We are a start-up that flies heavy survey sensors for coastal authorities. Small drones can't lift them for long enough, and a crewed helicopter is too big for our sites. We need an unmanned helicopter with coaxial rotors that two people can rig from a van and fly off short grass. Three customers are waiting for the first units, so early machines must be fit to work, easy to repair in the field and open to change. After that we expect 20 a year.

Our sensors hang under the rotor axis on trays that already exist. Each tray has two rows of five M5 holes at 40 mm pitch, with the rows 248 mm apart. If the engine stops or is stopped from the ground, the aircraft must remain steerable on the way down. One broken wire in the stop circuit must not leave the engine running.

The maker is a small airframe shop with machining, grinding, sheet metal, welding and bonding. Its suppliers cover casting, forging, moulding, forming, extrusion, gear cutting, printing, heat treatment and coating. Nobody in reach laminates composites.

| Need | Target or limit |
|---|---|
| Payload | 20 kg |
| Payload room, centred on the rotor axis | 200 long, 300 wide, 200 mm high |
| Payload supply | 28 V, 70 W, with CAN |
| Empty mass, for lifting by hand | 85 kg |
| Take-off mass, set by our permit | 150 kg at most |
| Hover with full payload | 90 minutes |
| Rotor disc | 5 m at most |
| In the van, blades off | 3.1 long, 1.65 wide, 1.65 m high |
| Touchdown | 0.8 m/s without damage |
| Air temperature | up to 30 °C |
| Volume | 20 a year |

## Design

## What hovering for 90 minutes demands

I budget 97.5 kg empty, 13 kg of fuel and 20 kg of payload: 130.5 kg, or 1,280 N. The empty figure is already above target, and I carry it openly through the sums.

With a 4.4 m disc of 15.2 m², ideal hover power is 1,280^1.5 / √(2 × 1.225 × 15.2) = 7.5 kW. I add 15% for uneven flow and about 6.4 kW for blade drag. That makes 15 kW at the rotors and about 16 kW at the engine. I choose 24 kW.

| Choice | Taken | Weighed | Why it loses |
|---|---|---|---|
| Energy | petrol two-stroke | battery | 16 kW × 1.5 h = 24 kWh, or 120 kg at 200 Wh/kg |
| Disc | 4.4 m | 5 m, the limit | at the same hub spacing, the slow tips' least gap falls from 128 to 78 mm |
| Blades | two per rotor, teetering | three, each with a flapping hinge | six blades and grips to build, match and rig |
| Reduction, 8:1 | belt, then bevel gears | one bevel step | with the same pinion, a 128-tooth crown is 480 mm across; the frame is 232 mm wide inside |

The engine stands ahead of the mast, with the tank and battery behind. The centre of mass is estimated at 22 mm ahead of the mast when empty. Fuel moves it to (97.5 × 22 − 13 × 281) / 110.5 = −14 mm. The payload hangs under the mast and hardly shifts it.

## From one crankshaft to two opposite rotors

The engine gives 43 N m at 5,300 rpm. Pulleys of 30 and 80 teeth, then a 16-tooth pinion on two facing 48-tooth crowns, give 662 rpm. One pinion turns both shafts in opposite directions, so no reversing gear is needed.

| Link in the drive | Load | Capacity |
|---|---|---|
| Clutch | 43 N m | 70 N m |
| Belt | 24 kW | 30 kW |
| Two freewheels | 115 N m | 170 N m |
| Both rotors, hover | 216 N m | 275 N m rated |
| Both rotors, peak | 2 × 165 = 330 N m | 325 N m after losses |

The peak is 5 N m short if both rotors demand it together, so they would then lose speed. The autopilot must cap their joint pitch to stay within 325 N m. The freewheels let them run on when the engine stops.

A stay between crankshaft and pinion carries the belt's pull past the engine's rubber mounts and sets its tension. Shims under the gearbox covers and the pinion's cartridge set the mesh.

## Keeping blades off the fins and off each other

The hubs are 455 mm apart. Slow blades droop, and a free teeter would let them fall further. On the 7° teeter stop with 2° of droop, a lower blade would pass the fins at about 762 mm, below their 807 mm tops. Weighted latches therefore hold each slow hub within 1.5°. The blade then passes near 910 mm, and the tips' centrelines stay 128 mm apart even on opposite stops, less the blades' own sag, which must still be worked out. The latches should free the teeter at about 110 rpm.

At speed the stops can't guarantee separation. Both discs follow the same swashplate tilt, which the autopilot keeps within 5°. The tips' gap must be measured on a tether, then in ever faster flight over empty ground. Airspeed and the rates of pitch and roll must be capped before the blades close in, as a lower tilt limit would move both discs alike.

## Four servos, with no wire in a turning part

Three servos move the lower swashplate, and tie rods carry its motion to the upper one. A second set of servos for the upper rotor would need a fixed column inside both shafts. The 12 mm bore holds one 8 mm rod instead, which shifts the upper blades' pitch for yaw.

The upper rockers multiply cyclic: 98 × 84.4 / 56 = 148 mm of effective radius, against 126 mm below. Spreading the tie rods from 70 to 82 mm radius takes out that 17%.

I estimate 5 to 15 N m of pitching moment per blade. At the 78 mm horn, 15 N m is 192 N. With the rockers' leverage, each swash servo then sees about 320 N, and 107 N at the low end. It gives 229 N rated and 429 N peak on its 35 mm arm. The high end can therefore be held only briefly, so the blades' moment has to be measured before long flights. The swash servos must give way to ones rated for at least 320 × 0.035 = 11.2 N m, or more if the measured moment asks for it, which may cost mass and current. Their fit must be checked, as the port and starboard cases stand only 6 mm apart.

## Holding 10.7 kN per blade

A 1.75 kg blade with its centre at about 1.27 m pulls 1.75 × 1.27 × 69.4² = 10.7 kN. Two steel straps take this pull, so the tube between them is left to turn the blade and to take bending from its lift. At a strap's eye the section is 16 × 4 mm: 5,350 / 64 = 84 MPa, against a yield of 750 MPa. Fatigue at the eyes and blade roots isn't shown and must be calculated before release. The 12 mm coning pin loads its two 15 mm bushes to 30 MPa.

An extruded spar forms the blade's leading edge. Skins of 0.3 mm lie flush in its rebates, over foam and a milled root rib.

## Making 20 a year

Dies and moulds pay only where the shape needs them. Most of the rest is cut from stock.

| Pieces | Material | Process and what it asks |
|---|---|---|
| Frame | S355, 16 mm square tube, 1 mm wall | sawn, welded; bushes where bolts cross |
| Skids; arches | S355; 42CrMo4 | bent, welded, hardened |
| Hull, cowl, wings | ABS, mostly 2 mm; tub 3.2 mm | formed, trimmed; split at seams to leave the mould |
| Seam tabs, tailplane, blade tips | PA12 | powder printed; each tab follows its skin |
| Tank | HDPE | rotationally moulded, 1° draft |
| Hubs, swash rings, most levers | 7075-T6 | milled, with cutter radii inside |
| Straps | 42CrMo4 | laser cut, eyes reamed |
| Pitch tubes | 16MnCr5 | case-hardened, ground |
| Gear case, covers | 6061-T6 | milled, turned |
| Gears | 16MnCr5 | turned, teeth milled, case-hardened |
| Rotor shafts | 42CrMo4 | ground tube |
| Blade spar; skins; rib | 6061-T6 | extruded; laser cut and rolled; milled |
| Trays; firewall | 5052; stainless 304 | laser cut |

Engine, clutch, freewheels, belt, radiator, exhaust, servos, avionics, battery, skid springs, bearings and seals are bought.

## Landing and payload

Four rubber springs join the skids to the frame. At 0.8 m/s, with the rotors still carrying the weight, they absorb ½ × 130.5 × 0.8² = 42 J. At a constant 40 N/mm that takes 23 mm. Their rate rises, so the stroke is shorter, within their 25 mm. A landing on one skid first still needs its own sum.

The payload rails hang from the frame, so the springs cushion the payload too. If all springs reached 2 kN with the rotors still lifting, the payload would feel 8,000 / 1,280 + 1 = 7.25 g, or 711 N on each rail. Taken at mid-span, across a threaded hole, that is 711 × 290 / 4 / 213 = 242 MPa, about half of 7075-T6's yield of some 480 MPa.

## Fuel, heat and stopping the engine

A stainless firewall separates the engine from the tank and the avionics bay. Cables cross it in grommets, and fuel hoses ahead of it are fire-sleeved. A valve in the tank's plug shuts without current, so a hose can't siphon.

The radiator draws through the nose. A blower cools the gearbox's ribbed bottom cover; the gearbox loses an estimated 380 W.

Engine control power flows only while the key and the stop receiver's contact are both closed. A stop command, a dead receiver or a broken lead stops the engine. The servos have separate fuses and stay live while the key is on.

## Building it and opening it again

1. Weld the frame; fit trays, firewall, electronics and engine.
2. Build the gearbox on the bench, bolt it in, then fit belt and tank.
3. Lower the wing deck over the mast; add servo plate, swashplates and hubs from the bottom up.
4. Fit the shell and skids, then matched blades.

Side panels open the gearbox bay. The belt comes off with its stay swung aside. Each blade comes off with two pins. Removing the gearbox means stripping the mast first, as the wing deck is one piece. That isn't easy field repair: the deck must be split at the mast, or the buyer asked whether this job may wait for a workshop.

## Check against the brief

The model below still has the tall fins, the weaker swash servos and no loading wheels. Fins and servos hold up its release for flight; the wheels must be there before a crew loads it.

| Target | Verdict |
|---|---|
| Payload 20 kg | hover power and rails sized for it; to be tested |
| Payload room and tray holes | met; five M5 at 40 mm, rails 248 mm apart; 294 mm from rail to ground when empty; nearest skid clamp 150 mm from the axis, 100 needed |
| 28 V, 70 W, CAN | met; 3 A gives 84 W |
| Empty 85 kg | missed; about 97.5 kg estimated |
| Take-off 150 kg | met by estimate, 130.5 kg; to be weighed |
| Hover 90 minutes | 13 / (16 × 0.45 kg/kWh) = 1.8 h; to be tested |
| Disc 5 m | met, 4.4 m |
| Van size | met, 2.74 × 1.47 × 1.48 m |
| Touchdown 0.8 m/s | calculated for a level landing only; to be tested |
| 30 °C | gearbox case estimated below 90 °C; engine heat still to be set against the radiator's 14 kW; both to be tested |
| Engine stop, steering alive | circuit keeps the servos live; yaw without power is open, as a pitch difference then weakens or reverses: to be calculated, rudders added if it fails, then tested |
| 20 a year | processes chosen for it; output to be tested |

**Weak spots**
- **Mass:** the whole shell is about 13 kg, so thinner skins alone can't recover the 12.5 kg excess. Clip-on skid wheels and a van ramp must replace the lift by hand; will the buyer accept 97.5 kg if it is rolled?
- **Fin clearance:** an unloaded blade on the 7° stop would reach 990 − 1,519 × tan 7° = 803 mm and touch the fins. Clearance in flight relies on the 5° limit. The fins' tops must come down to 700 mm, below even a drooping blade's 762 mm, and the lost area be made up at their lower edges.
- **Vibration:** the mast's first mode is estimated at 15 Hz, against 11 Hz rotor speed. The slim shafts allow no more, and two-bladed rotors also shake at twice their speed, which crosses 15 Hz at 450 rpm in every run-up. This must be measured before free flight, and damping added if it shakes too hard: somewhat thicker shafts would only bring the mode nearer to the 22 Hz shake of full speed.

design.py (build123d, millimetres) builds the pieces and their assembly, and ends with product, the parts list, where each made piece names the folder of its shop programs. Its other words: bodies: what moves as one, the first standing still; joins: how the copies of a body hold; joints: a tree, each at 0 in the pose drawn; stops: copies that meet at the end of a range; loops: pins that close a linkage; couples: gears, screws, belts and cables; cables: drawn only; order: each copy with the way it comes from, and how far; show: about six seconds of the product at work; bends: pressed aside as the other moves; carries: the load of its use; yearly: how many are made in a year; spec: the ratings, loads, sizes and flows of such a product; drives: what moves each axis; tools: tool points with their payload; balances: it walks, flies, swims or balances. Part 1 of 5:

FILE: design.py
"""Aerob unmanned helicopter: two coaxial teetering rotors on a piston engine. x to the nose, y to port, the mast on the z axis."""

import copy
import functools
import math
from bisect import bisect
from contextlib import contextmanager

from build123d import *


# ---------------------------------------------------------------- sizes: shell
# Sections: x, keel z, chine half width, shoulder half width, shoulder z, deck half width, deck edge z, crown z
HULL = [(-1400, 551, 148, 178, 581, 136, 604, 609), (-1300, 508, 159, 191, 585, 146, 630, 640), (-1150, 459, 168, 212, 599, 155, 658, 674),
        (-850, 397, 175, 253, 629, 169, 698, 718), (-500, 340, 188, 291, 660, 181, 732, 753), (-150, 317, 194, 304, 668, 183, 746, 767),
        (200, 312, 198, 300, 668, 183, 745, 766), (500, 320, 194, 287, 662, 177, 732, 753), (750, 329, 184, 255, 640, 168, 709, 728),
        (930, 335, 166, 225, 545, 168, 684, 698), (1060, 340, 136, 194, 460, 160, 591, 602), (1170, 362, 85, 140, 428, 128, 500, 510)]
NOSE_X, NOSE_Z, TAIL_X, TAIL_Z = 1224, 436, -1428, 580
SKIN, TUB_SKIN, SEAM_GAP, BOND, TAB_BOND = 2, 3.2, 0.8, 0.08, 0.04
OUTLET_X = -1410  # the tail is open, and airs the bay behind the firewall
WING_Z, DECK_AFT, DECK_FORE, SILL_Z, SILL_RAKE = 655, -395, 205, 565, 11
RIM_Z = WING_Z - 0.2
REAR_SEAM = [(OUTLET_X, TAIL_Z), (-1325, TAIL_Z), (-1150, 594), (-850, 621), (-500, 648), (DECK_AFT, RIM_Z)]
FRONT_SEAM = [(DECK_FORE, RIM_Z), (DECK_FORE + SILL_RAKE, SILL_Z), (244, 516), (320, 491), (548, 461), (777, 438), (1003, 422), (1240, 422)]
TUB_SEAM = [*REAR_SEAM, *FRONT_SEAM]
SIDE_OPENING = [(DECK_AFT - SILL_RAKE, 2 * WING_Z - SILL_Z), (DECK_AFT + SILL_RAKE, SILL_Z), (DECK_FORE + 60, SILL_Z), (DECK_FORE + 60, 2 * WING_Z - SILL_Z)]
SIDE_SCREWS = [(x, SILL_Z + 11) for x in (161, -31, -223)]
CROWN_SCREWS = {"Front": [(DECK_FORE + 11, y) for y in (85, 228)], "Rear": [(DECK_AFT - 11, y) for y in (85, 223)]}  # x, y
COWL_SCREWS = [(320, 502), (548, 473), (777, 451), (1003, 434), (1178, 437)]
COVER_SCREWS = [(-516, 659), (-731, 641), (-948, 623), (-1148, 605)]
SIDE_VENT = [(288, 612), (442, 608), (436, 513), (296, 526)]  # x, z
TOP_VENT = [(310, 208), (470, 216), (465, 127), (317, 127)]  # x, y
NOSE_VENT = [(968, 150), (968, -150), (1167, -112), (1167, 112)]  # x, y
VENT_CORNERS = {"side": 14, "top": 12, "nose": 32}
MESH, MESH_HOLE, MESH_PITCH, MESH_LAP = 0.8, 7.5, 10, 7
NOSE_BEAD, MAST_HOLE = [(11, -0.2), (16, 0.5), (20, 1), (22, 0.6), (24, -0.5)], 104  # the bead's section: distance from the opening, height
# Wing sections: y, leading edge x, trailing edge x, height above and depth below the chord
WING = [(140, 162, -340, 90, 36), (300, 157, -329, 68, 32), (728, 145, -212, 40, 18)]
WING_TIP_LEAN, WING_TIP_R, LOWER_SKIN = 18, 7, 1.5
ROOT_BLEND, BLEND_Y, BLEND_SINK = (26, 9), 332, 1.2  # its reach at the leading and the trailing edge, where it has run out, and how deep it ends in the hull
RIB_Y, RIB, WING_SPAR_X, WING_SPAR, COMPASS_Y = (345, 650), 4, (30, -85), (10, 10), -590
LAMP_X, LAMP_Z, LAMP_D = 76, 673, 38
TAILPLANE_LE, TAILPLANE_CHORD, TAILPLANE_HALF, FIN_Y = -1292, 180, 11, 369
FIN = [(-1250, 762), (-1515, 816), (-1515, 478), (-1250, 518)]
FIN_THICK, FIN_SCREWS = 6, (-1362, -1412)

# ---------------------------------------------------------------- sizes: frame and skids
TUBE, TUBE_WALL, BUSH_WALL, FRAME_Y, KEEL_Z, TOP_Z = 16, 1, 1.2, 124, 364, 647
REAR_X, MID_X, FRONT_X, NOSE_POST_X, TAIL_POST_X = -452, -110, 140, 752, -1336
BOOM_ENDS, TANK_CROSSES, TANK_STOP_Z, VEE_FOOT, VEE_RUN = (566, 594), (-390, -180), 530, 22, 124
BEARER_Y, BELLY_POST_D, TAIL_SPAR_D, TAIL_SPAR_WALL, SHEET, BAFFLE = 70, 10, 12, 3, 2, 0.8
FLOOR_Z = KEEL_Z + TUBE / 2
SKID_D, ARCH_D, BRACE_D, SKID_WALL, ARCH_WALL, BEND_R = 22, 20, 10, 1.2, 2.5, 50
SKID_Y, SKID_Z = 386, SKID_D / 2
SKID = [(-835, 180), (-712, SKID_Z), (608, SKID_Z), (760, 162)]
ARCH_X, ARCH_Z, KNEE_Y, ARCH_RAKE = (175, -284), 283, 207, 14
BLOCK_LONG, BLOCK_WIDE, BLOCK_HIGH, CAP_BOLTS = 50, 20, 22, 18
SPRING_D, SPRING_PLATE, SPRING_FREE, SPRING_STUD, SPRING_SWAY = 54, 36, 57, 10, 10
RAIL, RAIL_Z, RAIL_SPAN = (10, 16), 302, (-248, 138)
RAIL_PITCH, RAIL_HOLES, RAIL_POST_X, RAIL_POST_D = 40, 5, (TANK_CROSSES[1], 110), 12

# ---------------------------------------------------------------- sizes: drive, all
APEX_Z, MODULE, PINION_TEETH, CROWN_TEETH, FACE_WIDTH, PROFILE_SHIFT, BACKLASH = 625, 3.75, 16, 48, 20, 0.3, 0.3
CASE_R, CASE_WALL, CASE_HALF, CASE_PAD, COVER_R, COVER_BOLTS_R, FOOT_X = 96, 4, 42, 112, 110, 104, 62
CROWN_FACE, CROWN_HUB, DOG_AT, LOWER_DOG_AT, TOWER_TOP, BOTTOM_FACE, SHRINK = 34, 60, 50, 101, 167, 80.6, 0.04
SHIM, GUIDE_PIN, NOTCH_REACH, CASE_LEAD_IN = 0.5, 4, 1.5, 1.5
PINION_D, PINION_SEAT, CARTRIDGE_END, PINION_END, CARTRIDGE_BOLTS = 25, 98, 166, 201, (38, 30)
PINION_BORE = (12, 95)
BELT_PITCH, SMALL_TEETH, BIG_TEETH, BELT_WIDE, BELT_X, CRANK_Z = 8, 30, 80, 30, 172, 436
STAY_X, STAY_THICK, STAY_TOP, STAY_LEG, STAY_STUD, STAY_EAR, STAY_LINK = 142, 18, 56, 114, (44, 40), 62, 4
ENGINE_X, ENGINE_MOUNTS, MOUNT_HIGH = 258, [(290, 90), (290, -90), (610, 0)], 25
EXHAUST_X, EXHAUST_Z, SILENCER_Y, SILENCER_Z = 500, 560, 178, 625
TAILPIPE = [(570, 120, 612), (570, 62, 612), (675, 20, 500), (675, 20, 296)]
TANK_X, TANK_SIZE, TANK_WALL, TANK_CORNER, FILLER_X = -281, (320, 226, 316), 3, 16, -385
TANK_PAD, PAD_SQUEEZE, PAD_Y, LASHING, LASHING_Y = (16, 40, 4), 1, (20, 74), (20, 1.2), 40
RIB_COUNT, RIB_THICK, RIB_R, RIB_TOP, RIB_FLOORS = 24, 2.5, 92, 74, ((62, 49), (50, 55), (38, 60))  # of the bottom cover; each floor from its radius outward
BLOWER_AT, BLOWER, BLOWER_BOLTS, BLOWER_BORE, BLOWER_INLET = (-32, 58), (80, 25), 71.5, 76, 28
WEB_HOLES, WEB_HOLE_D, WEB_HOLE_R, HUB_KEY = 6, 25, 49, (24, 29)  # the freewheel's outer key lies between these radii

# ---------------------------------------------------------------- sizes: mast and rotors
OUTER_D, OUTER_BORE, INNER_D, INNER_BORE, NEEDLE_BORE, NEEDLE_SEATS = 40, 31, 25, 12, 31.96, (46, 20)
OUTER_SPAN, INNER_SPAN, RELIEF, LEAD_IN, YAW_BUSH = (659, 1190), (513, 1463), 0.04, 1, (12.5, 16)
PLATE_Z, PLATE = APEX_Z + TOWER_TOP, 4
PLATE_RIB, PLATE_RIB_WIDTHS, PLATE_RIB_ROOT, PLATE_BOSS, PLATE_POCKET = 8, (6, 10, 10, 5), (16, 45), 14, 2  # under the servo plate; the rib's widths from screw to screw
LOWER_SWASH_Z, LOWER_HUB_Z, ROD_GUIDE_Z, UPPER_SWASH_Z, SLIDER_Z, UPPER_HUB_Z = 905, 990, 1098, 1222, 1290, 1445
LOWER_TURN, UPPER_TURN, TEETER, BLADE_PITCH, DROOP = 21, 7, 1.3, 7, 2
# Slow rotors are both latched, and their tips stay 128 apart on opposite teeter and coning stops. At speed both discs follow one swash tilt, which the autopilot keeps within 5 degrees
TEETER_RANGE, LATCHED_RANGE = 7, 1.5  # the most at which a flying lower blade clears the fins
HORN_X, HORN_Y, HORN_THICK, BALL_HALF = 89, 78, 10, 5.5
LINK_X = HORN_X + HORN_THICK / 2 + BALL_HALF
LINK_R, LINK_ANGLE = math.hypot(LINK_X, HORN_Y), math.degrees(math.atan2(HORN_Y, LINK_X))
LOWER_TIE_R, UPPER_TIE_R, TIE_ANGLES, TIE_ROD_D, PITCH_ROD_D = 70, 82, (90, 240, 300), 9, 8  # the rods' spread undoes the rockers' gain: both rotors get the same cyclic
SCISSOR_ANGLE, SCISSOR_R, SCISSOR_PIVOT_R, SCISSOR_RISE, SCISSOR_ARM = 270, 74, 36, 41, 40
BALANCE_ROD_D, SAFETY_WASHER = 12.7, (5.5, 18, 2)  # a half-inch bar
SHORT_LINK, FIXED_DROP, LIFT_R, LIFT_X, LIFT_Y, ARM = 56, 25, 68, 34, 59, 35
SERVO_Z, SERVO_CASE, SERVO_AXIS, PUSH_RODS = LOWER_SWASH_Z - FIXED_DROP - SHORT_LINK, (64, 46, 40), (17, 28), (80, 110)
SERVO_HOLES = [(x, z) for x in (-10, 40) for z in (-8, -32)]
ROCKER_RISE, ROCKER_IN, ROCKER_PIVOT = 30, 42, 98
SLIDER_HIGH, SLIDER_PIN, YAW_TRAVEL, YAW_SLOT, YAW_ROD_D, YAW_ROD_BORE = 70, 46, 23, 4.1, 8, 4
SLIDER_SEAT, SLIDER_BUSH = 28, 15
SWIVEL_DROP, SWIVEL_FACE = 19, 4.5
SWIVEL_Z = FLOOR_Z + SHEET + SERVO_AXIS[1] + SHORT_LINK + SWIVEL_DROP
SWASH_SWING, YAW_SWING = 27, 39  # of the servo arms: 0 to 14 degrees of collective, with 8 of cyclic or 4 of yaw on top
YOKE_HALF, YOKE_WIDE, YOKE_HIGH, TRUNNION_D, TRUNNION_FLAT, TRUNNION_TOP = 82, 48, 32, 72, 33, 18
YOKE_WINDOW, STOP_X, BUFFER_X, BUFFER, LEDGE_Z, LEDGE = 39.5, 45, 53, (12, 6), -27.5, (24, 5)
FEATHER_BEARING, TRIM_HOLES = (26, 20), (22, 41)
SLIT, PINCH_X, PINCH_SEAT, PINCH_ROOM, PINCH_Z, LOCK_Y = 2, 26.5, 14, 11, (10, -5, -20), 27
LATCH_X, LATCH_NOSE, LATCH_THICK, LATCH_SWING, LATCH_PIN = 60, 20, 5, 80, (3, 10, 190)  # the stop pin's size, radius and angle
LATCH_SHOULDER = 6  # longer than the thickest plate and bush, so that the latch always falls freely
STRAP_Y, STRAP_IN, STRAP_OUT, STRAP, CROSS_HALF = 36, 66, 326, 4, (14, 21)
SPINDLE_D, TUBE_BORE, STUB_SEAT, TUBE_SPAN, STUB_PIN, STUB_D, STUB_FLATS = 20, 15, (15.5, 26), (40, 296), 282, 25, 19.8
STUB_BORE, STUB_FLANGE, THRUST_HIGH, CUP_D, CUP_BORE, CUP_DEEP, CUP_FLOOR = 10, 8, 4, 48, 42.4, 10.5, 4
CONING_X, CONING_PIN, STOP_REACH, STOP_PIN, STOP_HOLE, HOLDER_WIDE, HOLDER_HIGH, FORK, JAW = 356, 12, 22, 10, 12.5, 50, 30, 22, 12
BLADE_BOLTS = [(x, y) for x in (414, 446) for y in (9, -13)]
SPAR_ROOT, CUFF_START, CUFF_END, ROTOR_R, TIP = 402, 462, 730, 2200, 10
CHORD, ROOT_CHORD, LEAD, BLADE_HALF, BLADE_SKIN = 110, 60, 21, 6.5, 0.3
SPAR_NOSE, SPAR_BACK, SKIN_EDGE, CHANNEL, TONGUE_END, TRIM_Y = 15, 9, 2, (3, 4.8), 560, 10  # the channel's floor and half height
EDGE_STRIP, TIP_DRAIN = (3, 11), (-3, 3)  # from and to, ahead of the trailing edge; the drain's y and size

PITCHES = {3: 0.5, 4: 0.7, 5: 0.8, 6: 1, 8: 1.25, 10: 1.5}
X, Y, Z = Vector(1, 0, 0), Vector(0, 1, 0), Vector(0, 0, 1)
PIECES, NOTED = {}, []


# ---------------------------------------------------------------- features
def sin(degrees):
    return math.sin(math.radians(degrees))


def cos(degrees):
    return math.cos(math.radians(degrees))


def polar(r, degrees, z=0):
    return Vector(r * cos(degrees), r * sin(degrees), z)


def frame(origin, z=Z, x=None):
    """A place whose z axis points along z, and whose x axis lies as near to x as it can."""
    z = Vector(z).normalized()
    x = Vector(x) if x is not None else X if abs(z.X) < 0.9 else Y
    return Location(Plane(origin=Vector(origin), x_dir=x - z * x.dot(z), z_dir=z))


def point(place, *at):
    return (place * Pos(*at)).position


def way(place, along):
    return point(place, along) - place.position


def piece(name, entry, build):
    """Lists a piece, and builds it once. The part carries its holes and its turned profile."""
    @functools.cache
    def make():
        mark = len(NOTED)
        part = build()
        part.holes = [note for note in NOTED[mark:] if isinstance(note, dict)]
        part.profile = next((note for note in NOTED[mark:] if isinstance(note, list)), None)
        del NOTED[mark:]
        return part
    PIECES[name] = (entry, make)
    return make


def title(build):
    return build.__name__[5:].replace("_", " ").capitalize()


def made(material, finish, **more):
    return lambda build: piece(title(build), {"folder": build.__name__[5:], "material": material, "finish": finish, **more}, build)


def bought(what, finish="steel", material="steel", **more):
    return lambda build: piece(title(build), {"bought": what, "finish": finish, "material": material, **more}, build)


def thread(d, start, end, male=False, pitch=None):
    return {"male": male, "d": d, "pitch": pitch or PITCHES[d], "from": list(start), "to": list(end)}


def rod(start, along, d, length, mode=Mode.ADD):
    add(Solid.make_cylinder(d / 2, length, Plane(origin=Vector(start), z_dir=Vector(along))), mode=mode)


def block(low, high, radius=0, axis=Axis.Z, mode=Mode.ADD):
    box = Solid.make_box(*(Vector(high) - Vector(low)), Plane(origin=low))
    add(box.fillet(radius, box.edges().filter_by(axis)) if radius else box, mode=mode)


def hole(at, along, d, depth, how="drill", blind=False, pitch=None):
    """A hole that is drilled, reamed ("ream"), tapped ("tap") or bored with a lead-in ("seat")."""
    pitch = (pitch or PITCHES[d]) if how == "tap" else 0
    core, deep = round(d - pitch, 1) / 2, depth + 3 * pitch
    if how == "seat":
        side = [(d / 2 + 0.5, 0), (d / 2, 0.5), (d / 2, depth), (0, depth)]
    elif blind:
        side = [(d / 2, 0), *([(d / 2, depth), (core, depth)] if pitch else []), (core, deep), (0, deep + 0.6 * core)]
    else:
        side = [(d / 2, 0), (d / 2, depth), (0, depth)]
    add(frame(at, along) * spun([(0, 0), *side]), mode=Mode.SUBTRACT)
    NOTED.append({"at": tuple(Vector(at)), "along": tuple(Vector(along).normalized()), "d": d, "depth": depth, "how": how, "blind": blind, "pitch": pitch})


def spun(profile):
    return Solid.revolve(Face(Wire.make_polygon([(r, 0, z) for r, z in profile])), 360, Axis.Z)


def turned(profile, edge=0.5, mode=Mode.ADD):
    """Revolves (r, z) points about z, with a chamfer on each square outside corner that has room for one."""
    points = [Vector(r, z) for r, z in profile]
    hand = sum(a.cross(b).Z for a, b in zip(points, points[1:] + points[:1]))
    broken = []
    for before, p, after in zip(points[-1:] + points, points, points[1:] + points[:1]):
        a, b = p - before, after - p
        square = a.normalized().cross(b.normalized()).Z * math.copysign(1, hand) > 0.99
        broken += [p - a.normalized() * edge, p + b.normalized() * edge] if edge and square and p.X and min(a.length, b.length) > 3.5 * edge else [p]
    NOTED.append([(round(p.X, 3), round(p.Y, 3)) for p in broken])
    add(spun(NOTED[-1]), mode=mode)


def ring(inner, outer, z0, z1, edge=0, mode=Mode.ADD):
    turned([(inner / 2, z0), (outer / 2, z0), (outer / 2, z1), (inner / 2, z1)], edge, mode)


def hexagon(across, z0, z1, mode=Mode.ADD):
    add(Solid.extrude(Face(Wire.make_polygon([polar(across / 2 / cos(30), 60 * k, z0) for k in range(6)])), Z * (z1 - z0)), mode=mode)


def blend(sketch, inside=0, outside=0):
    """Rounds the inside and the outside corners of the sketch that is being drawn."""
    def cover(v):
        face = sketch.faces()[0]
        return sum(face.is_inside(Vector(v) + polar(0.2, 5 + 15 * k)) for k in range(24))
    for radius, wanted in ((inside, lambda n: n > 13), (outside, lambda n: n < 11)):
        if radius and (corners := [v for v in sketch.vertices() if wanted(cover(v))]):
            fillet(corners, radius)


def bar(start, end, width, mode=Mode.ADD):
    """A round-ended bar in the sketch that is being drawn."""
    a, b = Vector(start), Vector(end)
    with Locations((a + b) / 2):
        SlotCenterToCenter((b - a).length, width, rotation=math.degrees(math.atan2((b - a).Y, (b - a).X)), mode=mode)


def outline(points, radius=0):
    """A flat face through the points, with round corners."""
    face = Face(Wire.make_polygon([(*p, 0) for p in points]))
    face = face if face.normal_at().Z > 0 else -face
    return face.fillet_2d(radius, face.vertices()) if radius else face


def prism(face, plane, start, end):
    return Solid.extrude(plane.offset(start).location * face, plane.z_dir * (end - start))


def part_of(shape):
    with BuildPart() as part:
        add(max(shape.solids(), key=lambda solid: solid.volume))
    return part.part


def opposite(part):
    """The piece for the other side."""
    for h in part.holes:
        NOTED.append({**h, "at": (h["at"][0], -h["at"][1], h["at"][2]), "along": (h["along"][0], -h["along"][1], h["along"][2])})
    return part_of(part.solid().mirror(Plane.XZ))


# ---------------------------------------------------------------- standard parts
# Every thread that has no lock nut or jam nut is set in thread locker, which also seals the plugs and dogs in the oil; no join says so
def standard(name, what, build, finish="black steel", **more):
    if name not in PIECES:
        piece(name, {"bought": what, "finish": finish, **more}, build)
    return name


def screw(d, length):
    def make_screw():
        head, key = {3: (5.5, 2.5), 4: (7, 3), 5: (8.5, 4), 6: (10, 5), 8: (13, 6), 10: (16, 8)}[d]
        with BuildPart() as part:
            turned([(0, -length), (0.4 * d, -length), (d / 2, 0.1 * d - length), (d / 2, 0), (head / 2, 0), (head / 2, 0.9 * d), (0.45 * head, d), (0, d)], 0)
            hexagon(key, 0.45 * d, d, Mode.SUBTRACT)
        return part.part
    return standard(f"Screw M{d}x{length}", f"ISO4762 M{d}x{length}", make_screw, "zinc steel")


def shear_bolt(d, length, grip):
    """Its ground shank fills a reamed hole. The coat is zinc flake to ISO 10683, as plating would embrittle this class."""
    return standard(f"Shear bolt M{d}x{length}", f"close-tolerance socket head bolt M{d}x{length}, class 12.9, zinc flake, grip {grip:g}", PIECES[screw(d, length)][1], "zinc flake steel", material="steel",
                    threads=[thread(d, (0, 0, 0.5 - grip), (0, 0, -length), True)])


def lock_nut(d):
    def make_lock_nut():
        across, high, top = {4: (7, 3.2, 5), 5: (8, 4.7, 6.2), 6: (10, 5.2, 7), 8: (13, 6.8, 9.2), 10: (16, 8.4, 11.4)}[d]
        with BuildPart() as part:
            hexagon(across, 0, high)
            turned([(0, high), (0.47 * across, high), (0.4 * across, top), (0, top)], 0)
            rod((0, 0, 0), Z, d, top, Mode.SUBTRACT)
        return part.part
    return standard(f"Lock nut M{d}", f"ISO10511 M{d}", make_lock_nut, "zinc steel")


def dowel(d, length):
    return sleeve(f"Dowel {d}x{length}", f"hardened dowel pin ISO 8734 {d} m6 x {length}", 0, d + 0.01, length)


def spring_pin(d, length):
    """As fitted; free, it is 0.3 larger than its hole."""
    return sleeve(f"Spring pin {d}x{length}", f"coiled spring pin ISO 8750 {d} x {length}", d / 2, d + 0.05, length, material="spring steel")


def plain_bush(bore, length):
    outer = bore + 2
    return sleeve(f"Plain bush {bore}x{length}", f"PTFE-lined wrapped bush {bore} x {outer} x {length}", bore + 0.02, outer + 0.05, length, "bronze", "phosphor bronze")


def needle_bearing(name, bore, outer, grams):
    return sleeve(name, f"drawn cup needle bearing HK{bore}20 2RS, {bore} x {outer} x 20", bore + 0.04, outer, 20, grams=grams)


def dog_screw(d, length):
    dog = {6: 4, 8: 5.5}[d]

    def make_dog_screw():
        with BuildPart() as part:
            turned([(0, -length), (dog / 2, -length), (dog / 2, d / 2 - length), (d / 2, d / 2 - length), (d / 2, 0), (0, 0)], 0.3)
            hexagon(d / 2, -0.4 * d, 0, Mode.SUBTRACT)
        return part.part
    return standard(f"Dog screw M{d}x{length}", f"ISO 4028 dog-point set screw M{d}x{length}", make_dog_screw, material="steel", threads=[thread(d, (0, 0, 0), (0, 0, d / 2 - length), True)])


def shoulder_screw(d, grip):
    """Its origin lies on the face that the shoulder seats on; the shoulder has ISO 7379's plus tolerance."""
    size, length, head, high = {6: (5, 8, 10, 4.5), 8: (6, 10, 13, 5.5), 10: (8, 12, 16, 7)}[d]

    def make_shoulder_screw():
        neck, top = grip + 0.2, grip + 0.2 + high
        with BuildPart() as part:
            turned([(0, -length), (size / 2, -length), (size / 2, 0), (d / 2 - 0.02, 0), (d / 2 - 0.02, neck), (head / 2, neck), (head / 2, top), (0, top)], 0.3)
            hexagon(d / 2, top - 0.6 * high, top, Mode.SUBTRACT)
        return part.part
    return standard(f"Shoulder screw {d}x{grip}", f"socket shoulder screw {d} x {grip}, M{size} x {length}, class 12.9", make_shoulder_screw, "steel", material="steel",
                    threads=[thread(size, (0, 0, 0), (0, 0, -length), True)])


def sleeve(name, what, inner, outer, length, finish="steel", material="steel", **more):
    def make_sleeve():
        with BuildPart() as part:
            ring(inner, outer, 0, length, min(0.3, (outer - inner) / 10))
        return part.part
    return standard(name, what, make_sleeve, finish, material=material, **more)


def bearing(number, bore, outer, wide, grams, what="ball bearing"):
    """Inner and outer ring; the balls are counted with the outer one."""
    split = bore + 0.32 * (outer - bore)
    return [sleeve(f"Bearing {number} {side}", f"{what} {number} 2RS, {bore} x {outer} x {wide}", a, b, wide, grams=round(grams * share))
            for side, a, b, share in (("inner", bore, split, 0.3), ("outer", split + 0.1, outer, 0.7))]


def lip_seal(bore, outer):
    def make_lip_seal():
        with BuildPart() as part:
            turned([(bore / 2, 2), (bore / 2 + 2, 0), (outer / 2, 0), (outer / 2, 7), (outer / 2 - 1.5, 7), (outer / 2 - 1.5, 2), (bore / 2 + 2.5, 2), (bore / 2 + 1.5, 5.5), (bore / 2, 5)], 0)
        return part.part
    return standard(f"Lip seal {bore}x{outer}", f"rotary shaft seal {bore} x {outer} x 7 FKM", make_lip_seal, "black rubber", material="rubber FKM")


def o_ring(bore):
    def make_o_ring():
        with BuildPart() as part:
            Torus(bore / 2 + 1, 1)
        return part.part
    return standard(f"O ring {bore}x2", f"ORING {bore}x2", make_o_ring, "black rubber", material="rubber NBR")


def snap_ring(seat, thick, inside):
    """It stands 0.7 deep in its groove, and 1.5 proud of the seat."""
    def make_snap_ring():
        with BuildPart() as part:
            ring(seat - (3 if inside else 1.4), seat + (1.4 if inside else 3), 0, thick)
            block((0, -seat / 10, 0), (seat, seat / 10, thick), mode=Mode.SUBTRACT)
        return part.part
    kind = "SB" if inside else "SW"
    return standard(f"Snap ring {kind}{seat}", f"snap ring circlip {kind} {seat}", make_snap_ring, material="spring steel", flexible=True)


def groove(d, z, wide, over):
    ring(d, over, z, z + wide, mode=Mode.SUBTRACT)
    NOTED.append({"at": (0, 0, z), "along": (0, 0, 1), "d": d, "depth": wide, "how": "outer groove"})


def snap_groove(seat, z, thick, inside):
    ring(*((seat - 1, seat + 1.4) if inside else (seat - 1.4, seat + 1)), z, z + thick + 0.1, mode=Mode.SUBTRACT)
    NOTED.append({"at": (0, 0, z), "along": (0, 0, 1), "d": seat + (1.4 if inside else -1.4), "depth": thick + 0.1, "how": "inner groove" if inside else "outer groove"})


def spherical(name, what, bore, sphere, wide, outer, race, grams=None):
    """Ball and race of a spherical plain bearing, about their centre."""
    def make_ball():
        with BuildPart() as part:
            Sphere(sphere / 2)
            rod((0, 0, -wide / 2), Z, sphere + 1, wide, Mode.INTERSECT)
            rod((0, 0, -wide / 2), Z, bore + 2, wide)
            rod((0, 0, -wide / 2), Z, bore, wide, Mode.SUBTRACT)
        return part.part

    def make_race():
        with BuildPart() as part:
            ring(0, outer, -race / 2, race / 2, 0.3)
            Sphere(sphere / 2 + 0.03, mode=Mode.SUBTRACT)
        return part.part
    more = {"grams": grams / 2} if grams else {}
    return [standard(f"{name} {side}", what, build, "steel", material="steel", **more) for side, build in (("ball", make_ball), ("race", make_race))]


ROD_END, ROD_END_REACH, ROD_END_IN = "male rod end M5, PTFE lined, with two spacer collars", 33, 10
EYE = spherical("Link eye", "spherical plain bearing 5 x 16 x 8, PTFE lined, with two spacer collars", 5.02, 10.9, 2 * BALL_HALF, 16, 6)
PIECES["Rod end ball"] = ({**PIECES[EYE[0]][0], "bought": ROD_END}, PIECES[EYE[0]][1])


@bought(ROD_END, threads=[thread(5, (0, 0, 12), (0, 0, ROD_END_REACH), True)])
def make_rod_end():
    with BuildPart() as part:
        rod((-3, 0, 0), X, 16, 6)
        rod((0, 0, 0), Z, 5, ROD_END_REACH)
        Sphere(5.48, mode=Mode.SUBTRACT)
    return part.part


@bought("ISO4035 M5", "zinc steel")
def make_jam_nut():
    with BuildPart() as part:
        hexagon(8, 0, 2.5)
        rod((0, 0, 0), Z, 5, 2.5, Mode.SUBTRACT)
    return part.part


@bought("ISO4035 M8", "zinc steel")
def make_stay_nut():
    with BuildPart() as part:
        hexagon(13, 0, 4)
        rod((0, 0, 0), Z, 8, 4, Mode.SUBTRACT)
    return part.part


@bought(f"ROD M8x{STAY_STUD[1]}", "zinc steel")
def make_stay_stud():
    with BuildPart() as part:
        ring(0, 8, -STAY_STUD[1], 0, 0.6)
    return part.part


@bought("CLINCH M4", "zinc steel")
def make_clinch_nut():
    with BuildPart() as part:
        turned([(2, -0.9), (2.7, -0.9), (2.7, 0), (3.95, 0), (3.95, 2), (2, 2)], 0)
    return part.part


@bought("INSERT M5x8", "brass", "brass")
def make_insert():
    with BuildPart() as part:
        ring(5, 6, -8, 0)
    return part.part


@bought("ISO 7380-2 flanged button screw M5x12, stainless", "polished stainless steel", "stainless steel 304", threads=[thread(5, (0, 0, 0), (0, 0, -12), True)])
def make_panel_screw():
    with BuildPart() as part:
        turned([(0, -12), (2, -12), (2.5, -11.5), (2.5, 0), (5.9, 0), (5.9, 0.9), (4.4, 1), (3.6, 2.1), (2.2, 2.75), (0, 2.75)], 0)
        hexagon(3, 0.9, 2.75, Mode.SUBTRACT)
    return part.part


PIECES["Dark panel screw"] = ({**PIECES["Panel screw"][0], "bought": "ISO 7380-2 flanged button screw M5x12, stainless, blackened", "finish": "black steel"}, make_panel_screw)


# ---------------------------------------------------------------- hubs
DARK = ("aluminium 7075-T6", "black anodised")
BRIGHT = ("aluminium 7075-T6", "aluminium")
STOP_Z = -(YOKE_HIGH / 2 + STOP_X * sin(TEETER_RANGE)) / cos(TEETER_RANGE)
LATCH_Z = -(YOKE_HIGH / 2 + LATCH_NOSE + LATCH_X * sin(LATCHED_RANGE)) / cos(LATCHED_RANGE)
CAP_D, CAP_PITCH, CAP_THREAD = 14, 1.5, (2.5, 10)
# 42CrMo4 that has no hardening step is bought quenched and tempered, to a yield of 750 MPa; the material's name can't say so


def trunnion(bore, hand):
    """A slit clamp on the shaft, drawn shut by three screws. Under the yoke, a step at each end stops the teeter; a ledge beyond it carries a buffer,
    which the yoke meets at 5.4 degrees, and on its trailing side a latch."""
    (wide, thick), end = LEDGE, LATCH_X + 8
    high = TRUNNION_TOP - LEDGE_Z + thick
    with BuildPart() as part:
        for low, top, reach in ((STOP_Z, TRUNNION_TOP, 0), (LEDGE_Z, STOP_Z, STOP_X), (LEDGE_Z - thick, LEDGE_Z, end)):
            with BuildSketch(Plane.XY.offset(low)) as plan:
                Circle(TRUNNION_D / 2)
                Rectangle(TRUNNION_D + 1, 2 * TRUNNION_FLAT, mode=Mode.INTERSECT)
                if reach:
                    RectangleRounded(2 * reach, wide, 1 if reach == STOP_X else 3)
                    blend(plan, inside=8.5)
            extrude(amount=top - low, dir=Z)
        for side in (1, -1):
            block((side * (end - 11) - 11, -wide / 2, LATCH_Z - 5.5), (side * (end - 11) + 11, wide / 2, LEDGE_Z), 3)
            pin, lead = polar(*LATCH_PIN[1:]), side * hand
            hole((side * LATCH_X, -lead * wide / 2, LATCH_Z), Y * lead, 5, 9.5, "tap", blind=True)
            hole((side * (LATCH_X + pin.X), -lead * wide / 2, LATCH_Z + pin.Y), Y * lead, LATCH_PIN[0], 8, "ream", blind=True)
        hole((0, 0, TRUNNION_TOP), -Z, bore, high, "seat")
        block((0, -SLIT / 2, -high), (end, SLIT / 2, high), mode=Mode.SUBTRACT)
        for side in (1, -1):
            hole((0, side * TRUNNION_FLAT, 0), Y * -side, 12, TRUNNION_FLAT - bore / 2 + 2, "ream")
            hole((0, side * LOCK_Y, TRUNNION_TOP), -Z, 5, high, "ream")
        for z in PINCH_Z:
            with BuildSketch(Plane.XZ.offset(-PINCH_SEAT)):
                bar((PINCH_X, z), (STOP_X, z), PINCH_ROOM)
            extrude(amount=TRUNNION_FLAT, dir=Y, mode=Mode.SUBTRACT)
            hole((PINCH_X, PINCH_SEAT, z), -Y, 6.6, PINCH_SEAT - SLIT / 2)
            hole((PINCH_X, -SLIT / 2, z), -Y, 6, 27, "tap")
    return part.part


@made(*DARK)
def make_lower_trunnion():
    return trunnion(OUTER_D, 1)


@made(*DARK)
def make_upper_trunnion():
    return trunnion(INNER_D, -1)


def teeter_pin(shaft, bore):
    """Journal for the yoke, and a dog that stands in the shaft's wall. A spring pin through the trunnion locks it; the socket turns it to that pin."""
    tip, grip = bore / 2 + 0.5 - TRUNNION_FLAT, shaft / 2 + 0.3 - TRUNNION_FLAT
    journal = YOKE_WIDE - TRUNNION_FLAT + 0.3
    with BuildPart() as part:
        turned([(0, tip), (4.99, tip), (4.99, grip), (5.98, grip + 1), (5.98, journal), (9, journal), (9, journal + 4), (0, journal + 4)], 0.3)
        hole((0, 0, journal + 4), -Z, 6, 7, blind=True)
        hexagon(6, journal - 1, journal + 4, Mode.SUBTRACT)
        hole((6, 0, LOCK_Y - TRUNNION_FLAT), -X, 5, 12, "ream")
    return part.part


@made("alloy steel 42CrMo4", "zinc steel")
def make_lower_teeter_pin():
    return teeter_pin(OUTER_D, OUTER_BORE)


@made("alloy steel 42CrMo4", "zinc steel")
def make_upper_teeter_pin():
    return teeter_pin(INNER_D, INNER_BORE)


@made("alloy steel 42CrMo4", "blackened steel", threads=[thread(CAP_D, (0, 0, -CAP_THREAD[0]), (0, 0, -CAP_THREAD[1]), True, CAP_PITCH)])
def make_mast_cap():
    """Screwed into the inner shaft, its head laps the trunnion: the upper rotor stays on even without its pins."""
    relief, length = CAP_THREAD
    with BuildPart() as part:
        turned([(0, -length), (CAP_D / 2, -length), (CAP_D / 2, 0), (16, 0), (16, 5), (9, 12), (0, 12)])
        groove(CAP_D - 2.3, -relief, relief, CAP_D + 1)
        hole((0, 0, 12), -Z, 8, 8, blind=True)
        hexagon(8, 6, 12, Mode.SUBTRACT)
    NOTED.append({"at": (0, 0, -length), "along": (0, 0, 1), "d": CAP_D, "depth": length - relief, "how": "male thread", "pitch": CAP_PITCH})
    return part.part


def sector(radius, start, end):
    """A slice of a disc, in the sketch that is being drawn."""
    a, middle, b = (polar(radius, angle) for angle in (start, (start + end) / 2, end))
    add(Face(Wire([Edge.make_line((0, 0), a), Edge.make_three_point_arc(a, middle, b), Edge.make_line(b, (0, 0))])))


@made("steel C45", "blackened steel")
def make_teeter_latch():
    """Hangs by its weight with its nose under a yoke, which keeps slow, drooping blades off the fins and off the other rotor.
    The weight flies out, frees the teeter at 110 rpm, and lies on its stop from 290 rpm. Its x runs outward, its y up."""
    pin, radius, angle = LATCH_PIN
    beside = math.degrees(math.asin(pin / 2 / radius))
    with BuildPart() as part:
        with BuildSketch() as side:
            Circle(7.5)
            sector(LATCH_NOSE, 50, angle - beside - LATCH_SWING)
            sector(radius + 2.5, angle + beside, 250)
            sector(27, 246, 298)
            blend(side, 0.5, 0.8)
        extrude(amount=LATCH_THICK / 2, both=True)
        hole((0, 0, LATCH_THICK / 2), -Z, 8, LATCH_THICK, "ream")
    return part.part


def flanged_bush(bore, outer, flange, length, name=None):
    wall = (outer - bore) / 2

    def make_bush():
        with BuildPart() as part:
            turned([(bore / 2, wall), (flange / 2, wall), (flange / 2, 0), (outer / 2, 0), (outer / 2, -length), (bore / 2, -length)], 0.2)
        return part.part
    return standard(name or f"Flanged bush {bore}", f"PTFE-lined flanged bush {bore} x {outer} x {length + wall:g}", make_bush, "bronze", material="phosphor bronze")


@bought("FOOT 10x3", "black rubber", "rubber")
def make_rubber_pad():
    with BuildPart() as part:
        turned([(0, 0), (5, 0), (4.2, -3), (0, -3)], 0)
    return part.part


@bought(f"rubber buffer {BUFFER[0]} x {BUFFER[1]}, 70 Shore", "black rubber", "rubber NR")
def make_teeter_buffer():
    with BuildPart() as part:
        ring(0, BUFFER[0], 0, BUFFER[1], 1)
    return part.part


def strap_ledges(x0, x1, bolt):
    for side in (1, -1):
        block((x0, min(side * 22, side * 60), -STRAP / 2), (x1, max(side * 22, side * 60), 30), 3.5, mode=Mode.SUBTRACT)
        hole((bolt, side * STRAP_Y, -STRAP / 2), -Z, 8, YOKE_HIGH / 2 - STRAP / 2, "ream")


@made(*DARK)
def make_yoke():
    """Each pitch tube runs in two sealed needle bearings, from the window to the yoke's end. The M6 holes in the side bars take the weights that trim the rotor across its blades."""
    window = TRUNNION_FLAT + 1.1
    with BuildPart() as part:
        with BuildSketch():
            RectangleRounded(2 * YOKE_HALF, 2 * YOKE_WIDE, 10)
            RectangleRounded(2 * YOKE_WINDOW, 2 * window, 8, mode=Mode.SUBTRACT)
        extrude(amount=YOKE_HIGH / 2, both=True)
        strap_ledges(STRAP_IN - 16, YOKE_HALF + 9, STRAP_IN)
        strap_ledges(-YOKE_HALF - 9, 16 - STRAP_IN, -STRAP_IN)
        hole((0, YOKE_WIDE, 0), -Y, 14, 2 * YOKE_WIDE, "ream")
        for side in (1, -1):
            hole((side * YOKE_HALF, 0, 0), X * -side, FEATHER_BEARING[0] - 0.03, YOKE_HALF - YOKE_WINDOW, "seat")
            for x in (TRIM_HOLES[0], -TRIM_HOLES[0]):
                hole((x, side * TRIM_HOLES[1], YOKE_HIGH / 2), -Z, 6, 12, "tap", blind=True)
    return part.part


@made(*DARK)
def make_cross_block():
    long, high = CROSS_HALF
    with BuildPart() as part:
        with BuildSketch(Plane.XY.offset(-YOKE_HIGH / 2)):
            RectangleRounded(2 * long, 2 * YOKE_WIDE, 10)
        extrude(amount=YOKE_HIGH / 2 + high)
        block((-long, -high, -high), (long, high, 0))
        strap_ledges(-20, 20, 0)
        hole((long, 0, 0), -X, STUB_D + 3, 2 * long, "seat")
    return part.part


@made(*DARK)
def make_thrust_cup():
    """Along z from the cross block's face, toward the mast. It keeps the grease round the needle thrust bearing, between an O-ring on the stub's flange and one in its own floor."""
    bore, spigot, rim = STUB_D / 2 + 0.15, (STUB_D + 3) / 2 - 0.03, CUP_FLOOR + CUP_DEEP
    with BuildPart() as part:
        turned([(bore, -2.5), (spigot, -2.5), (spigot, 0), (CUP_D / 2, 0), (CUP_D / 2, rim), (CUP_BORE / 2, rim), (CUP_BORE / 2, CUP_FLOOR), (STUB_D / 2 + 1.7, CUP_FLOOR), (STUB_D / 2 + 1.7, CUP_FLOOR - 2.5), (bore, CUP_FLOOR - 2.5)], 0.4)
        hole((CUP_D / 2, 0, NIPPLE_Z), -X, 3, (CUP_D - CUP_BORE) / 2 + 0.3, "tap")
    return part.part


NIPPLE_Z = CUP_FLOOR + THRUST_HIGH - 1


@bought("funnel grease nipple DIN 3405 M3", "brass", "brass", threads=[thread(3, (0, 0, 0), (0, 0, -2.5), True)])
def make_grease_nipple():
    with BuildPart() as part:
        rod((0, 0, -2.5), Z, 3, 2.5)
        hexagon(5, 0, 2.5)
        turned([(0, 1.2), (1.8, 2.5), (0, 2.5)], 0, Mode.SUBTRACT)
    return part.part


@made("alloy steel 42CrMo4", "dark grey steel")
def make_tension_strap():
    length = STRAP_OUT - STRAP_IN
    with BuildPart() as part:
        with BuildSketch() as plan:
            bar((0, 0), (length, 0), 17)
            with Locations((0, 0), (length, 0)):
                Circle(12)
            blend(plan, inside=30)
        extrude(amount=STRAP)
        for x in (0, length):
            hole((x, 0, STRAP), -Z, 8, STRAP, "ream")
    return part.part


@made("case-hardening steel 16MnCr5", "blackened steel")
def make_pitch_tube():
    """Hardened where the needles run. Its pins lie level, where the blade's lift doesn't strain the wall."""
    with BuildPart() as part:
        rod((TUBE_SPAN[0], 0, 0), X, SPINDLE_D, TUBE_SPAN[1] - TUBE_SPAN[0])
        rod((TUBE_SPAN[0], 0, 0), X, TUBE_BORE, TUBE_SPAN[1] - TUBE_SPAN[0], Mode.SUBTRACT)
        rod((TUBE_SPAN[1], 0, 0), -X, *STUB_SEAT, Mode.SUBTRACT)
        for x in (HORN_X, STUB_PIN):
            hole((x, SPINDLE_D / 2, 0), -Y, 5, SPINDLE_D, "ream")
    return part.part


FORK_END, FORK_CORNER, STUB_SEAL = STOP_REACH + 14.5, 5.5, STUB_FLANGE - 3
CONING_RANGE = 4 * math.degrees(math.asin((STOP_HOLE - STOP_PIN + 0.04) / 4 / STOP_REACH))
STUB_NECK, STUB_END = STRAP_OUT + CROSS_HALF[0] + 2 - TUBE_SPAN[1], CONING_X + STOP_REACH + 10 - TUBE_SPAN[1]


@made("alloy steel 42CrMo4", "blackened steel")
def make_blade_stub():
    """Along z from the end of the pitch tube, x up. Its flange takes the blade's pull; the holder's second pin has play in the outer hole, which is the droop and coning stop."""
    pin, spigot, journal, flat = CONING_X - TUBE_SPAN[1], STUB_SEAT[0] / 2 - 0.02, STUB_D / 2 - 0.02, STUB_FLATS / 2
    stop, rim = polar(STOP_REACH, CONING_RANGE / 2 - DROOP), CUP_BORE / 2 - 0.1
    with BuildPart() as part:
        turned([(0, -24), (spigot, -24), (spigot, 0), (12, 0), (rim, 2.5), (rim, STUB_FLANGE), (journal, STUB_FLANGE), (journal, STUB_END), (0, STUB_END)])
        hole((0, 0, -24), Z, STUB_BORE, STUB_NECK + 16, blind=True)
        groove(CUP_BORE - 3.5, STUB_SEAL - 1.25, 2.5, CUP_BORE)
        for y in (flat, -flat - STUB_D):
            block((-STUB_D, y, STUB_NECK), (STUB_D, y + STUB_D, STUB_END), mode=Mode.SUBTRACT)
        hole((0, STUB_SEAT[0] / 2, STUB_PIN - TUBE_SPAN[1]), -Y, 5, STUB_SEAT[0], "ream")
        hole((0, flat, pin), -Y, CONING_PIN, STUB_FLATS, "ream")
        hole((stop.Y, flat, pin + stop.X), -Y, STOP_HOLE, STUB_FLATS)
    return part.part


@made(*DARK)
def make_pitch_horn():
    """A loop that passes round the leading strap. Its x runs to the link, its z along the blade."""
    with BuildPart() as part:
        with BuildSketch() as plan:
            Polygon(polar(16, -80), polar(62, -29), (HORN_Y + 8, -4), (HORN_Y + 8, 4), polar(62, 29), polar(16, 80), align=None)
            Circle(17)
            blend(plan, outside=5)
            add(outline([(20, -10), (53, -23), (53, 23), (20, 10)], 5.5), mode=Mode.SUBTRACT)
        extrude(amount=HORN_THICK / 2, both=True)
        hole((0, 0, HORN_THICK / 2), -Z, SPINDLE_D + 0.03, HORN_THICK, "seat")
        hole((HORN_Y, 0, HORN_THICK / 2), -Z, 5, HORN_THICK, "tap")
        hole(-polar(17.5, BLADE_PITCH), polar(1, BLADE_PITCH), 5, 38.5, "ream")
    return part.part


@made(*DARK)
def make_blade_holder():
    """About the coning pin, which turns in a bush in each cheek. It is turned over with the blade for the other rotor."""
    root, end, high = SPAR_ROOT - CONING_X, BLADE_BOLTS[-1][0] + 12 - CONING_X, HOLDER_HIGH / 2
    half = [(-13, high - 8), (-5, high), (STOP_REACH + 8, high), (root, JAW), (end - 4, JAW), (end, JAW - 3)]
    with BuildPart() as part:
        with BuildSketch(Plane.XZ):
            add(outline([*half, *((x, -z) for x, z in half[::-1])], 2))
            bar((root, 0), (end + 9, 0), 2 * BLADE_HALF + 0.04, Mode.SUBTRACT)
        extrude(amount=HOLDER_WIDE / 2, both=True)
        block((-40, -FORK / 2, -high), (FORK_END, FORK / 2, high), FORK_CORNER, mode=Mode.SUBTRACT)
        hole((0, HOLDER_WIDE / 2, 0), -Y, CONING_PIN + 2, HOLDER_WIDE, "ream")
        hole((STOP_REACH, HOLDER_WIDE / 2, 0), -Y, STOP_PIN, HOLDER_WIDE, "ream")
        for x, y in BLADE_BOLTS:
            hole((x - CONING_X, y, JAW), -Z, 6, 2 * JAW, "ream")
    return part.part


@bought(f"ground shoulder bolt {CONING_PIN} f7 x {HOLDER_WIDE}, M10 x 14, class 12.9", threads=[thread(10, (0, 0, 0), (0, 0, -14), True)])
def make_coning_pin():
    """A slip fit in the stub and a running fit in the bushes, so that a hand pushes it in. Its origin lies on the shoulder that the nut seats on."""
    shank, neck = CONING_PIN / 2 - 0.016, HOLDER_WIDE + 0.4
    with BuildPart() as part:
        turned([(0, -14), (5, -14), (5, 0), (shank, 0), (shank, neck), (9, neck), (9, neck + 7), (0, neck + 7)], 0.25)
        hexagon(6, neck + 2.5, neck + 7, Mode.SUBTRACT)
    return part.part


# ---------------------------------------------------------------- blades
# A blade of this kind is a carbon laminate on foam. The shop has no lay-up: a bonded metal blade, whose extruded spar is its leading edge
# The skins and the root rib make it stiff in its plane: the first lag mode is 1.6 times the rotor's speed, so that no run-up crosses it
BLADE_METAL = ("aluminium 6061-T6", "#d5d9d6 paint")
BLADE_AFT, BLADE_FALL, BLADE_END = CHORD - LEAD - SPAR_BACK, BLADE_HALF - BLADE_SKIN - BOND / 2, ROTOR_R - TIP
SKIN_R, UNDER_SKIN = (BLADE_AFT ** 2 + BLADE_FALL ** 2) / (2 * BLADE_FALL), BLADE_SKIN + BOND
STRIP_AFT, CORE_END = (LEAD - CHORD + ahead for ahead in EDGE_STRIP)
PLANFORM = [(SPAR_ROOT, LEAD), (SPAR_ROOT, LEAD - ROOT_CHORD), (CUFF_START, LEAD - ROOT_CHORD), (CUFF_END, LEAD - CHORD), (BLADE_END, LEAD - CHORD), (BLADE_END, LEAD)]


def blade_section(x, inset):
    """An elliptic nose, a short flat, and one arc to the trailing edge."""
    high, radius, nose = BLADE_HALF - inset, SKIN_R - inset, LEAD - SPAR_NOSE
    end = math.sqrt(radius ** 2 - (radius - high) ** 2)
    front = Edge.make_ellipse(SPAR_NOSE - inset, high, Plane(origin=(x, nose, 0), x_dir=Y, z_dir=X), 0, 90)
    top = [front, Edge.make_line((x, nose, high), (x, -SPAR_BACK, high)), Edge.make_tangent_arc((x, -SPAR_BACK, high), -Y, (x, -SPAR_BACK - end, 0))]
    return Face(Wire([*top, *(edge.mirror(Plane.XY) for edge in top)]))

def blade_body(inset, start, end, aft, fore):
    """The aerofoil between two radii, and between two places on the chord."""
    return Solid.extrude(blade_section(start, inset), X * (end - start)) & Solid.make_box(end - start, fore - aft, 2 * JAW, Plane((start, aft, -JAW)))


@made(*BLADE_METAL)
def make_blade_skin():
    with BuildPart() as part:
        add(blade_body(0, SPAR_ROOT, BLADE_END, LEAD - CHORD, SKIN_EDGE - 0.1))
        add(blade_body(BLADE_SKIN, SPAR_ROOT, BLADE_END, -CHORD, LEAD), mode=Mode.SUBTRACT)
        add(prism(outline(PLANFORM), Plane.XY, 0, JAW), mode=Mode.INTERSECT)
        for x, y in BLADE_BOLTS[1::2]:
            hole((x, y, BLADE_HALF), -Z, 6.2, 1)
    return part.part


@made(*BLADE_METAL)
def make_blade_counter_skin():
    return opposite(make_blade_skin())


@made(*BLADE_METAL)
def make_blade_spar():
    """The skins lie flush in the rebates of its two flanges. The screw in its tip is chosen by length to balance the pair"""
    floor, half = CHANNEL
    with BuildPart() as part:
        add(blade_body(0, SPAR_ROOT, BLADE_END, SKIN_EDGE, LEAD))
        block((SPAR_ROOT, -SPAR_BACK, UNDER_SKIN - BLADE_HALF), (BLADE_END, SKIN_EDGE, BLADE_HALF - UNDER_SKIN))
        block((SPAR_ROOT, -LEAD, -half), (BLADE_END, floor, half), 1, Axis.X, Mode.SUBTRACT)
        for x, y in BLADE_BOLTS[::2]:
            hole((x, y, BLADE_HALF), -Z, 6, 2 * BLADE_HALF, "ream")
        hole((BLADE_END, TRIM_Y, 0), -X, 6, 20, "tap", blind=True)
    return part.part


@made(*BLADE_METAL)
def make_blade_rib():
    """Closes the cuff's trailing edge up to the edge strip, and leads the blade's drive moment from the skins to the rear bolts. Its tongue is bonded into the spar"""
    back, half, taper = -SPAR_BACK - 0.2, CHANNEL[1] - BOND, (CHORD - ROOT_CHORD) / (CUFF_END - CUFF_START)
    window = [(x, y if y else LEAD - ROOT_CHORD + 6 - taper * (x - CUFF_START)) for x, y in ((CUFF_START + 25, back - 5), (CUFF_START + 25, 0), (CUFF_END - 60, 0), (CUFF_END - 60, back - 5))]
    with BuildPart() as part:
        add(blade_body(UNDER_SKIN, SPAR_ROOT, CUFF_END, STRIP_AFT, back))
        with BuildSketch():
            add(outline([(SPAR_ROOT, back - 1), (TONGUE_END + 40, back - 1), (TONGUE_END, CHANNEL[0] - 0.5), (SPAR_ROOT, CHANNEL[0] - 0.5)]))
        extrude(amount=half, both=True)
        add(prism(outline(PLANFORM), Plane.XY, -JAW, JAW), mode=Mode.INTERSECT)
        add(prism(outline(window, 5.5), Plane.XY, -JAW, JAW), mode=Mode.SUBTRACT)
        block((CUFF_END - 55, CORE_END + 6, -JAW), (CUFF_END - 5, back - 5, JAW), 5.5, mode=Mode.SUBTRACT)
        for x, y in BLADE_BOLTS[1::2]:
            hole((x, y, BLADE_HALF), -Z, 6, 2 * BLADE_HALF, "ream")
    return part.part


@made("foam", "#9fd0cf foam")
def make_blade_core():
    with BuildPart() as part:
        add(blade_body(BLADE_SKIN + 0.12, CUFF_END + 0.2, BLADE_END - 1, CORE_END + 0.2, -SPAR_BACK - 0.3))
    return part.part


def strip_section():
    """(y, z) corners of a wedge that lies between the skins, with a glue line on each side."""
    aft, fore = ((y, BLADE_HALF - SKIN_R + math.sqrt((SKIN_R - UNDER_SKIN) ** 2 - (y + SPAR_BACK) ** 2)) for y in (STRIP_AFT, CORE_END))
    return [aft, (aft[0], -aft[1]), (fore[0], -fore[1]), fore]


@made("PVC", "grey plastic")
def make_edge_strip():
    """Backs both skins from the core to the trailing edge, from the rib to the tip. Adhesive fills the last 3, so that the bond is 11 wide and no hollow is left."""
    with BuildPart() as part:
        with BuildSketch(Plane.YZ.offset(CUFF_END + BOND)):
            add(outline(strip_section()))
        extrude(amount=BLADE_END - CUFF_END - 2 * BOND)
    return part.part


@made("PA12", "#d5d9d6 paint")
def make_blade_tip():
    """Its drain lets out what is spun along the spar's channel"""
    with BuildPart() as part:
        add(Solid.make_loft([blade_section(x, inset).outer_wire() for x, inset in ((0, 0), (0.6 * TIP, 0.6), (TIP, 2.2))]))
        block((0, LEAD - CHORD + 1, -9), (TIP, LEAD + 1, 9), mode=Mode.INTERSECT)
        hole((TIP, TRIM_Y, 0), -X, 6.4, TIP)
        hole((TIP, TIP_DRAIN[0], 0), -X, TIP_DRAIN[1], TIP)
    return part.part


# ---------------------------------------------------------------- swashplates
def spoke(angle, reach, wide=12, off=None):
    """An arm from the middle, in the sketch that is being drawn; off sets one flank that far beside the radius."""
    with Locations(Rot(0, 0, angle)):
        with Locations((reach / 2, 0 if off is None else off + math.copysign(wide / 2, off))):
            Rectangle(reach, wide)


def tip_hole(angle, radius, z=0):
    hole(polar(radius - BALL_HALF, angle, z), -polar(1, angle), 5, 11, "tap", blind=True)


def flank_hole(angle, radius, off, z=0, size=5):
    hole(polar(radius, angle, z) + polar(off, angle + 90), polar(off, angle + 90), size, 12, "tap")


@made(*DARK)
def make_lower_inner_ring():
    """Turns with the lower rotor: two pitch links, three tie rods and the scissors."""
    ends = [(LINK_ANGLE, LINK_R), (LINK_ANGLE + 180, LINK_R), *((a, LOWER_TIE_R) for a in TIE_ANGLES)]
    with BuildPart() as part:
        with BuildSketch() as plan:
            Circle(43)
            for angle, radius in ends:
                spoke(angle, radius - BALL_HALF)
            spoke(SCISSOR_ANGLE, SCISSOR_R + 7, off=BALL_HALF)
            add(outline([(0, 0), *(tuple(polar(LOWER_TIE_R - 14, angle))[:2] for angle in (LINK_ANGLE + 180, TIE_ANGLES[1]))]))
            blend(plan, 3.5, 1)
        extrude(amount=6, both=True)
        rod((0, 0, 5 - FIXED_DROP), Z, 75, FIXED_DROP + 9.5)
        rod((0, 0, -12 - FIXED_DROP), Z, 70, 17.5)
        rod((0, 0, -40), Z, 58, 60, Mode.SUBTRACT)
        hole((0, 0, 14.5), -Z, 62, 25.5, "seat")
        snap_groove(62, 11, 1.5, True)
        snap_groove(70, -6.6 - FIXED_DROP, 1.5, False)
        for angle, radius in ends:
            tip_hole(angle, radius)
        flank_hole(SCISSOR_ANGLE, SCISSOR_R, BALL_HALF)
    return part.part


@made(*DARK)
def make_lower_outer_ring():
    """Stands still on the three lift links."""
    face = LIFT_Y - BALL_HALF
    with BuildPart() as part:
        with BuildSketch(Plane.XY.offset(-8.5)) as plan:
            Circle(50)
            with Locations((LIFT_X, 0)):
                Rectangle(14, 2 * face)
            spoke(180, LIFT_R + 7, off=BALL_HALF)
            blend(plan, 3.5, 1)
        extrude(amount=15.5)
        rod((0, 0, -9), Z, 85, 20, Mode.SUBTRACT)
        hole((0, 0, -8.5), Z, 90, 13.5, "seat")
        snap_groove(90, -6.6, 1.5, True)
        for side in (1, -1):
            hole((LIFT_X, side * face, 0), Y * -side, 5, 11, "tap", blind=True)
        flank_hole(180, LIFT_R, BALL_HALF)
    return part.part


@made(*DARK)
def make_upper_outer_ring():
    """Turns with the lower rotor, on the tie rods."""
    with BuildPart() as part:
        with BuildSketch(Plane.XY.offset(-7)) as plan:
            Circle(38)
            for angle in TIE_ANGLES:
                spoke(angle, UPPER_TIE_R - BALL_HALF)
            spoke(SCISSOR_ANGLE, SCISSOR_R + 7, off=-BALL_HALF)
            blend(plan, 3.5, 1)
        extrude(amount=13)
        rod((0, 0, -9), Z, 61, 20, Mode.SUBTRACT)
        hole((0, 0, -7), Z, 65, 10.5, "seat")
        snap_groove(65, -5.1, 1.5, True)
        for angle in TIE_ANGLES:
            tip_hole(angle, UPPER_TIE_R)
        flank_hole(SCISSOR_ANGLE, SCISSOR_R, -BALL_HALF)
    return part.part


ROCKER_FACE = BALL_HALF + 8.1


@made(*DARK)
def make_upper_inner_ring():
    """Turns with the upper rotor, and carries the two rockers."""
    with BuildPart() as part:
        with BuildSketch(Plane.XY.offset(ROCKER_RISE - 6)) as plan:
            Circle(29)
            for angle in (0, 180):
                spoke(angle, ROCKER_PIVOT + 7, off=ROCKER_FACE)
            blend(plan, 3.5, 1)
        extrude(amount=12)
        rod((0, 0, 3.5), Z, 54, ROCKER_RISE)
        rod((0, 0, -12), Z, 50, 16)
        rod((0, 0, -12), Z, 38, 50, Mode.SUBTRACT)
        hole((0, 0, -12), Z, 42, 20, "seat")
        snap_groove(42, -9.6, 1.5, True)
        snap_groove(50, -5.1, 1.5, False)
        for angle in (0, 180):
            flank_hole(angle, ROCKER_PIVOT, ROCKER_FACE, ROCKER_RISE, 6)
    return part.part


# ---------------------------------------------------------------- links and levers
def lever(eyes, waist, thick):
    """A flat link from its first eye to each of the others: (x, y, boss diameter, hole diameter, how)."""
    with BuildPart() as part:
        with BuildSketch() as plan:
            for x, y, boss, *_ in eyes:
                with Locations((x, y)):
                    Circle(boss / 2)
            for x, y, *_ in eyes[1:]:
                bar(eyes[0][:2], (x, y), waist)
            blend(plan, inside=4)
        extrude(amount=thick / 2, both=True)
        for x, y, _, d, how in eyes:
            hole((x, y, thick / 2), -Z, d, thick, how)
    return part.part


PIVOT, TAPPED, BALL_EYE = (15, 8, "ream"), (14, 5, "tap"), (22, 15.97, "ream")


@made(*DARK)
def make_ball_link():
    return lever([(0, 0, *BALL_EYE), (SHORT_LINK, 0, *BALL_EYE)], 9, 6)


@made(*DARK)
def make_drive_link():
    """Hinged at one end, so that it also keeps its ring from turning."""
    return lever([(0, 0, *PIVOT), (SHORT_LINK, 0, *BALL_EYE)], 11, 6)


@made(*DARK)
def make_scissor_arm():
    return lever([(0, 0, *PIVOT), (SCISSOR_ARM, 0, *TAPPED)], 11, 8)


@made(*DARK)
def make_bellcrank():
    return lever([(0, 0, 22, 12, "ream"), (ARM, 0, *TAPPED), (0, ARM, *TAPPED)], 11, 8)


@made(*DARK)
def make_rocker():
    return lever([(0, 0, 19, 10, "ream"), (LINK_R - ROCKER_PIVOT, 0, *TAPPED), (ROCKER_IN - ROCKER_PIVOT, 0, *TAPPED)], 11, 8)


@made(*BRIGHT)
def make_short_push_rod():
    return lever([(0, 0, *PIVOT), (PUSH_RODS[0], 0, *PIVOT)], 7, 6)
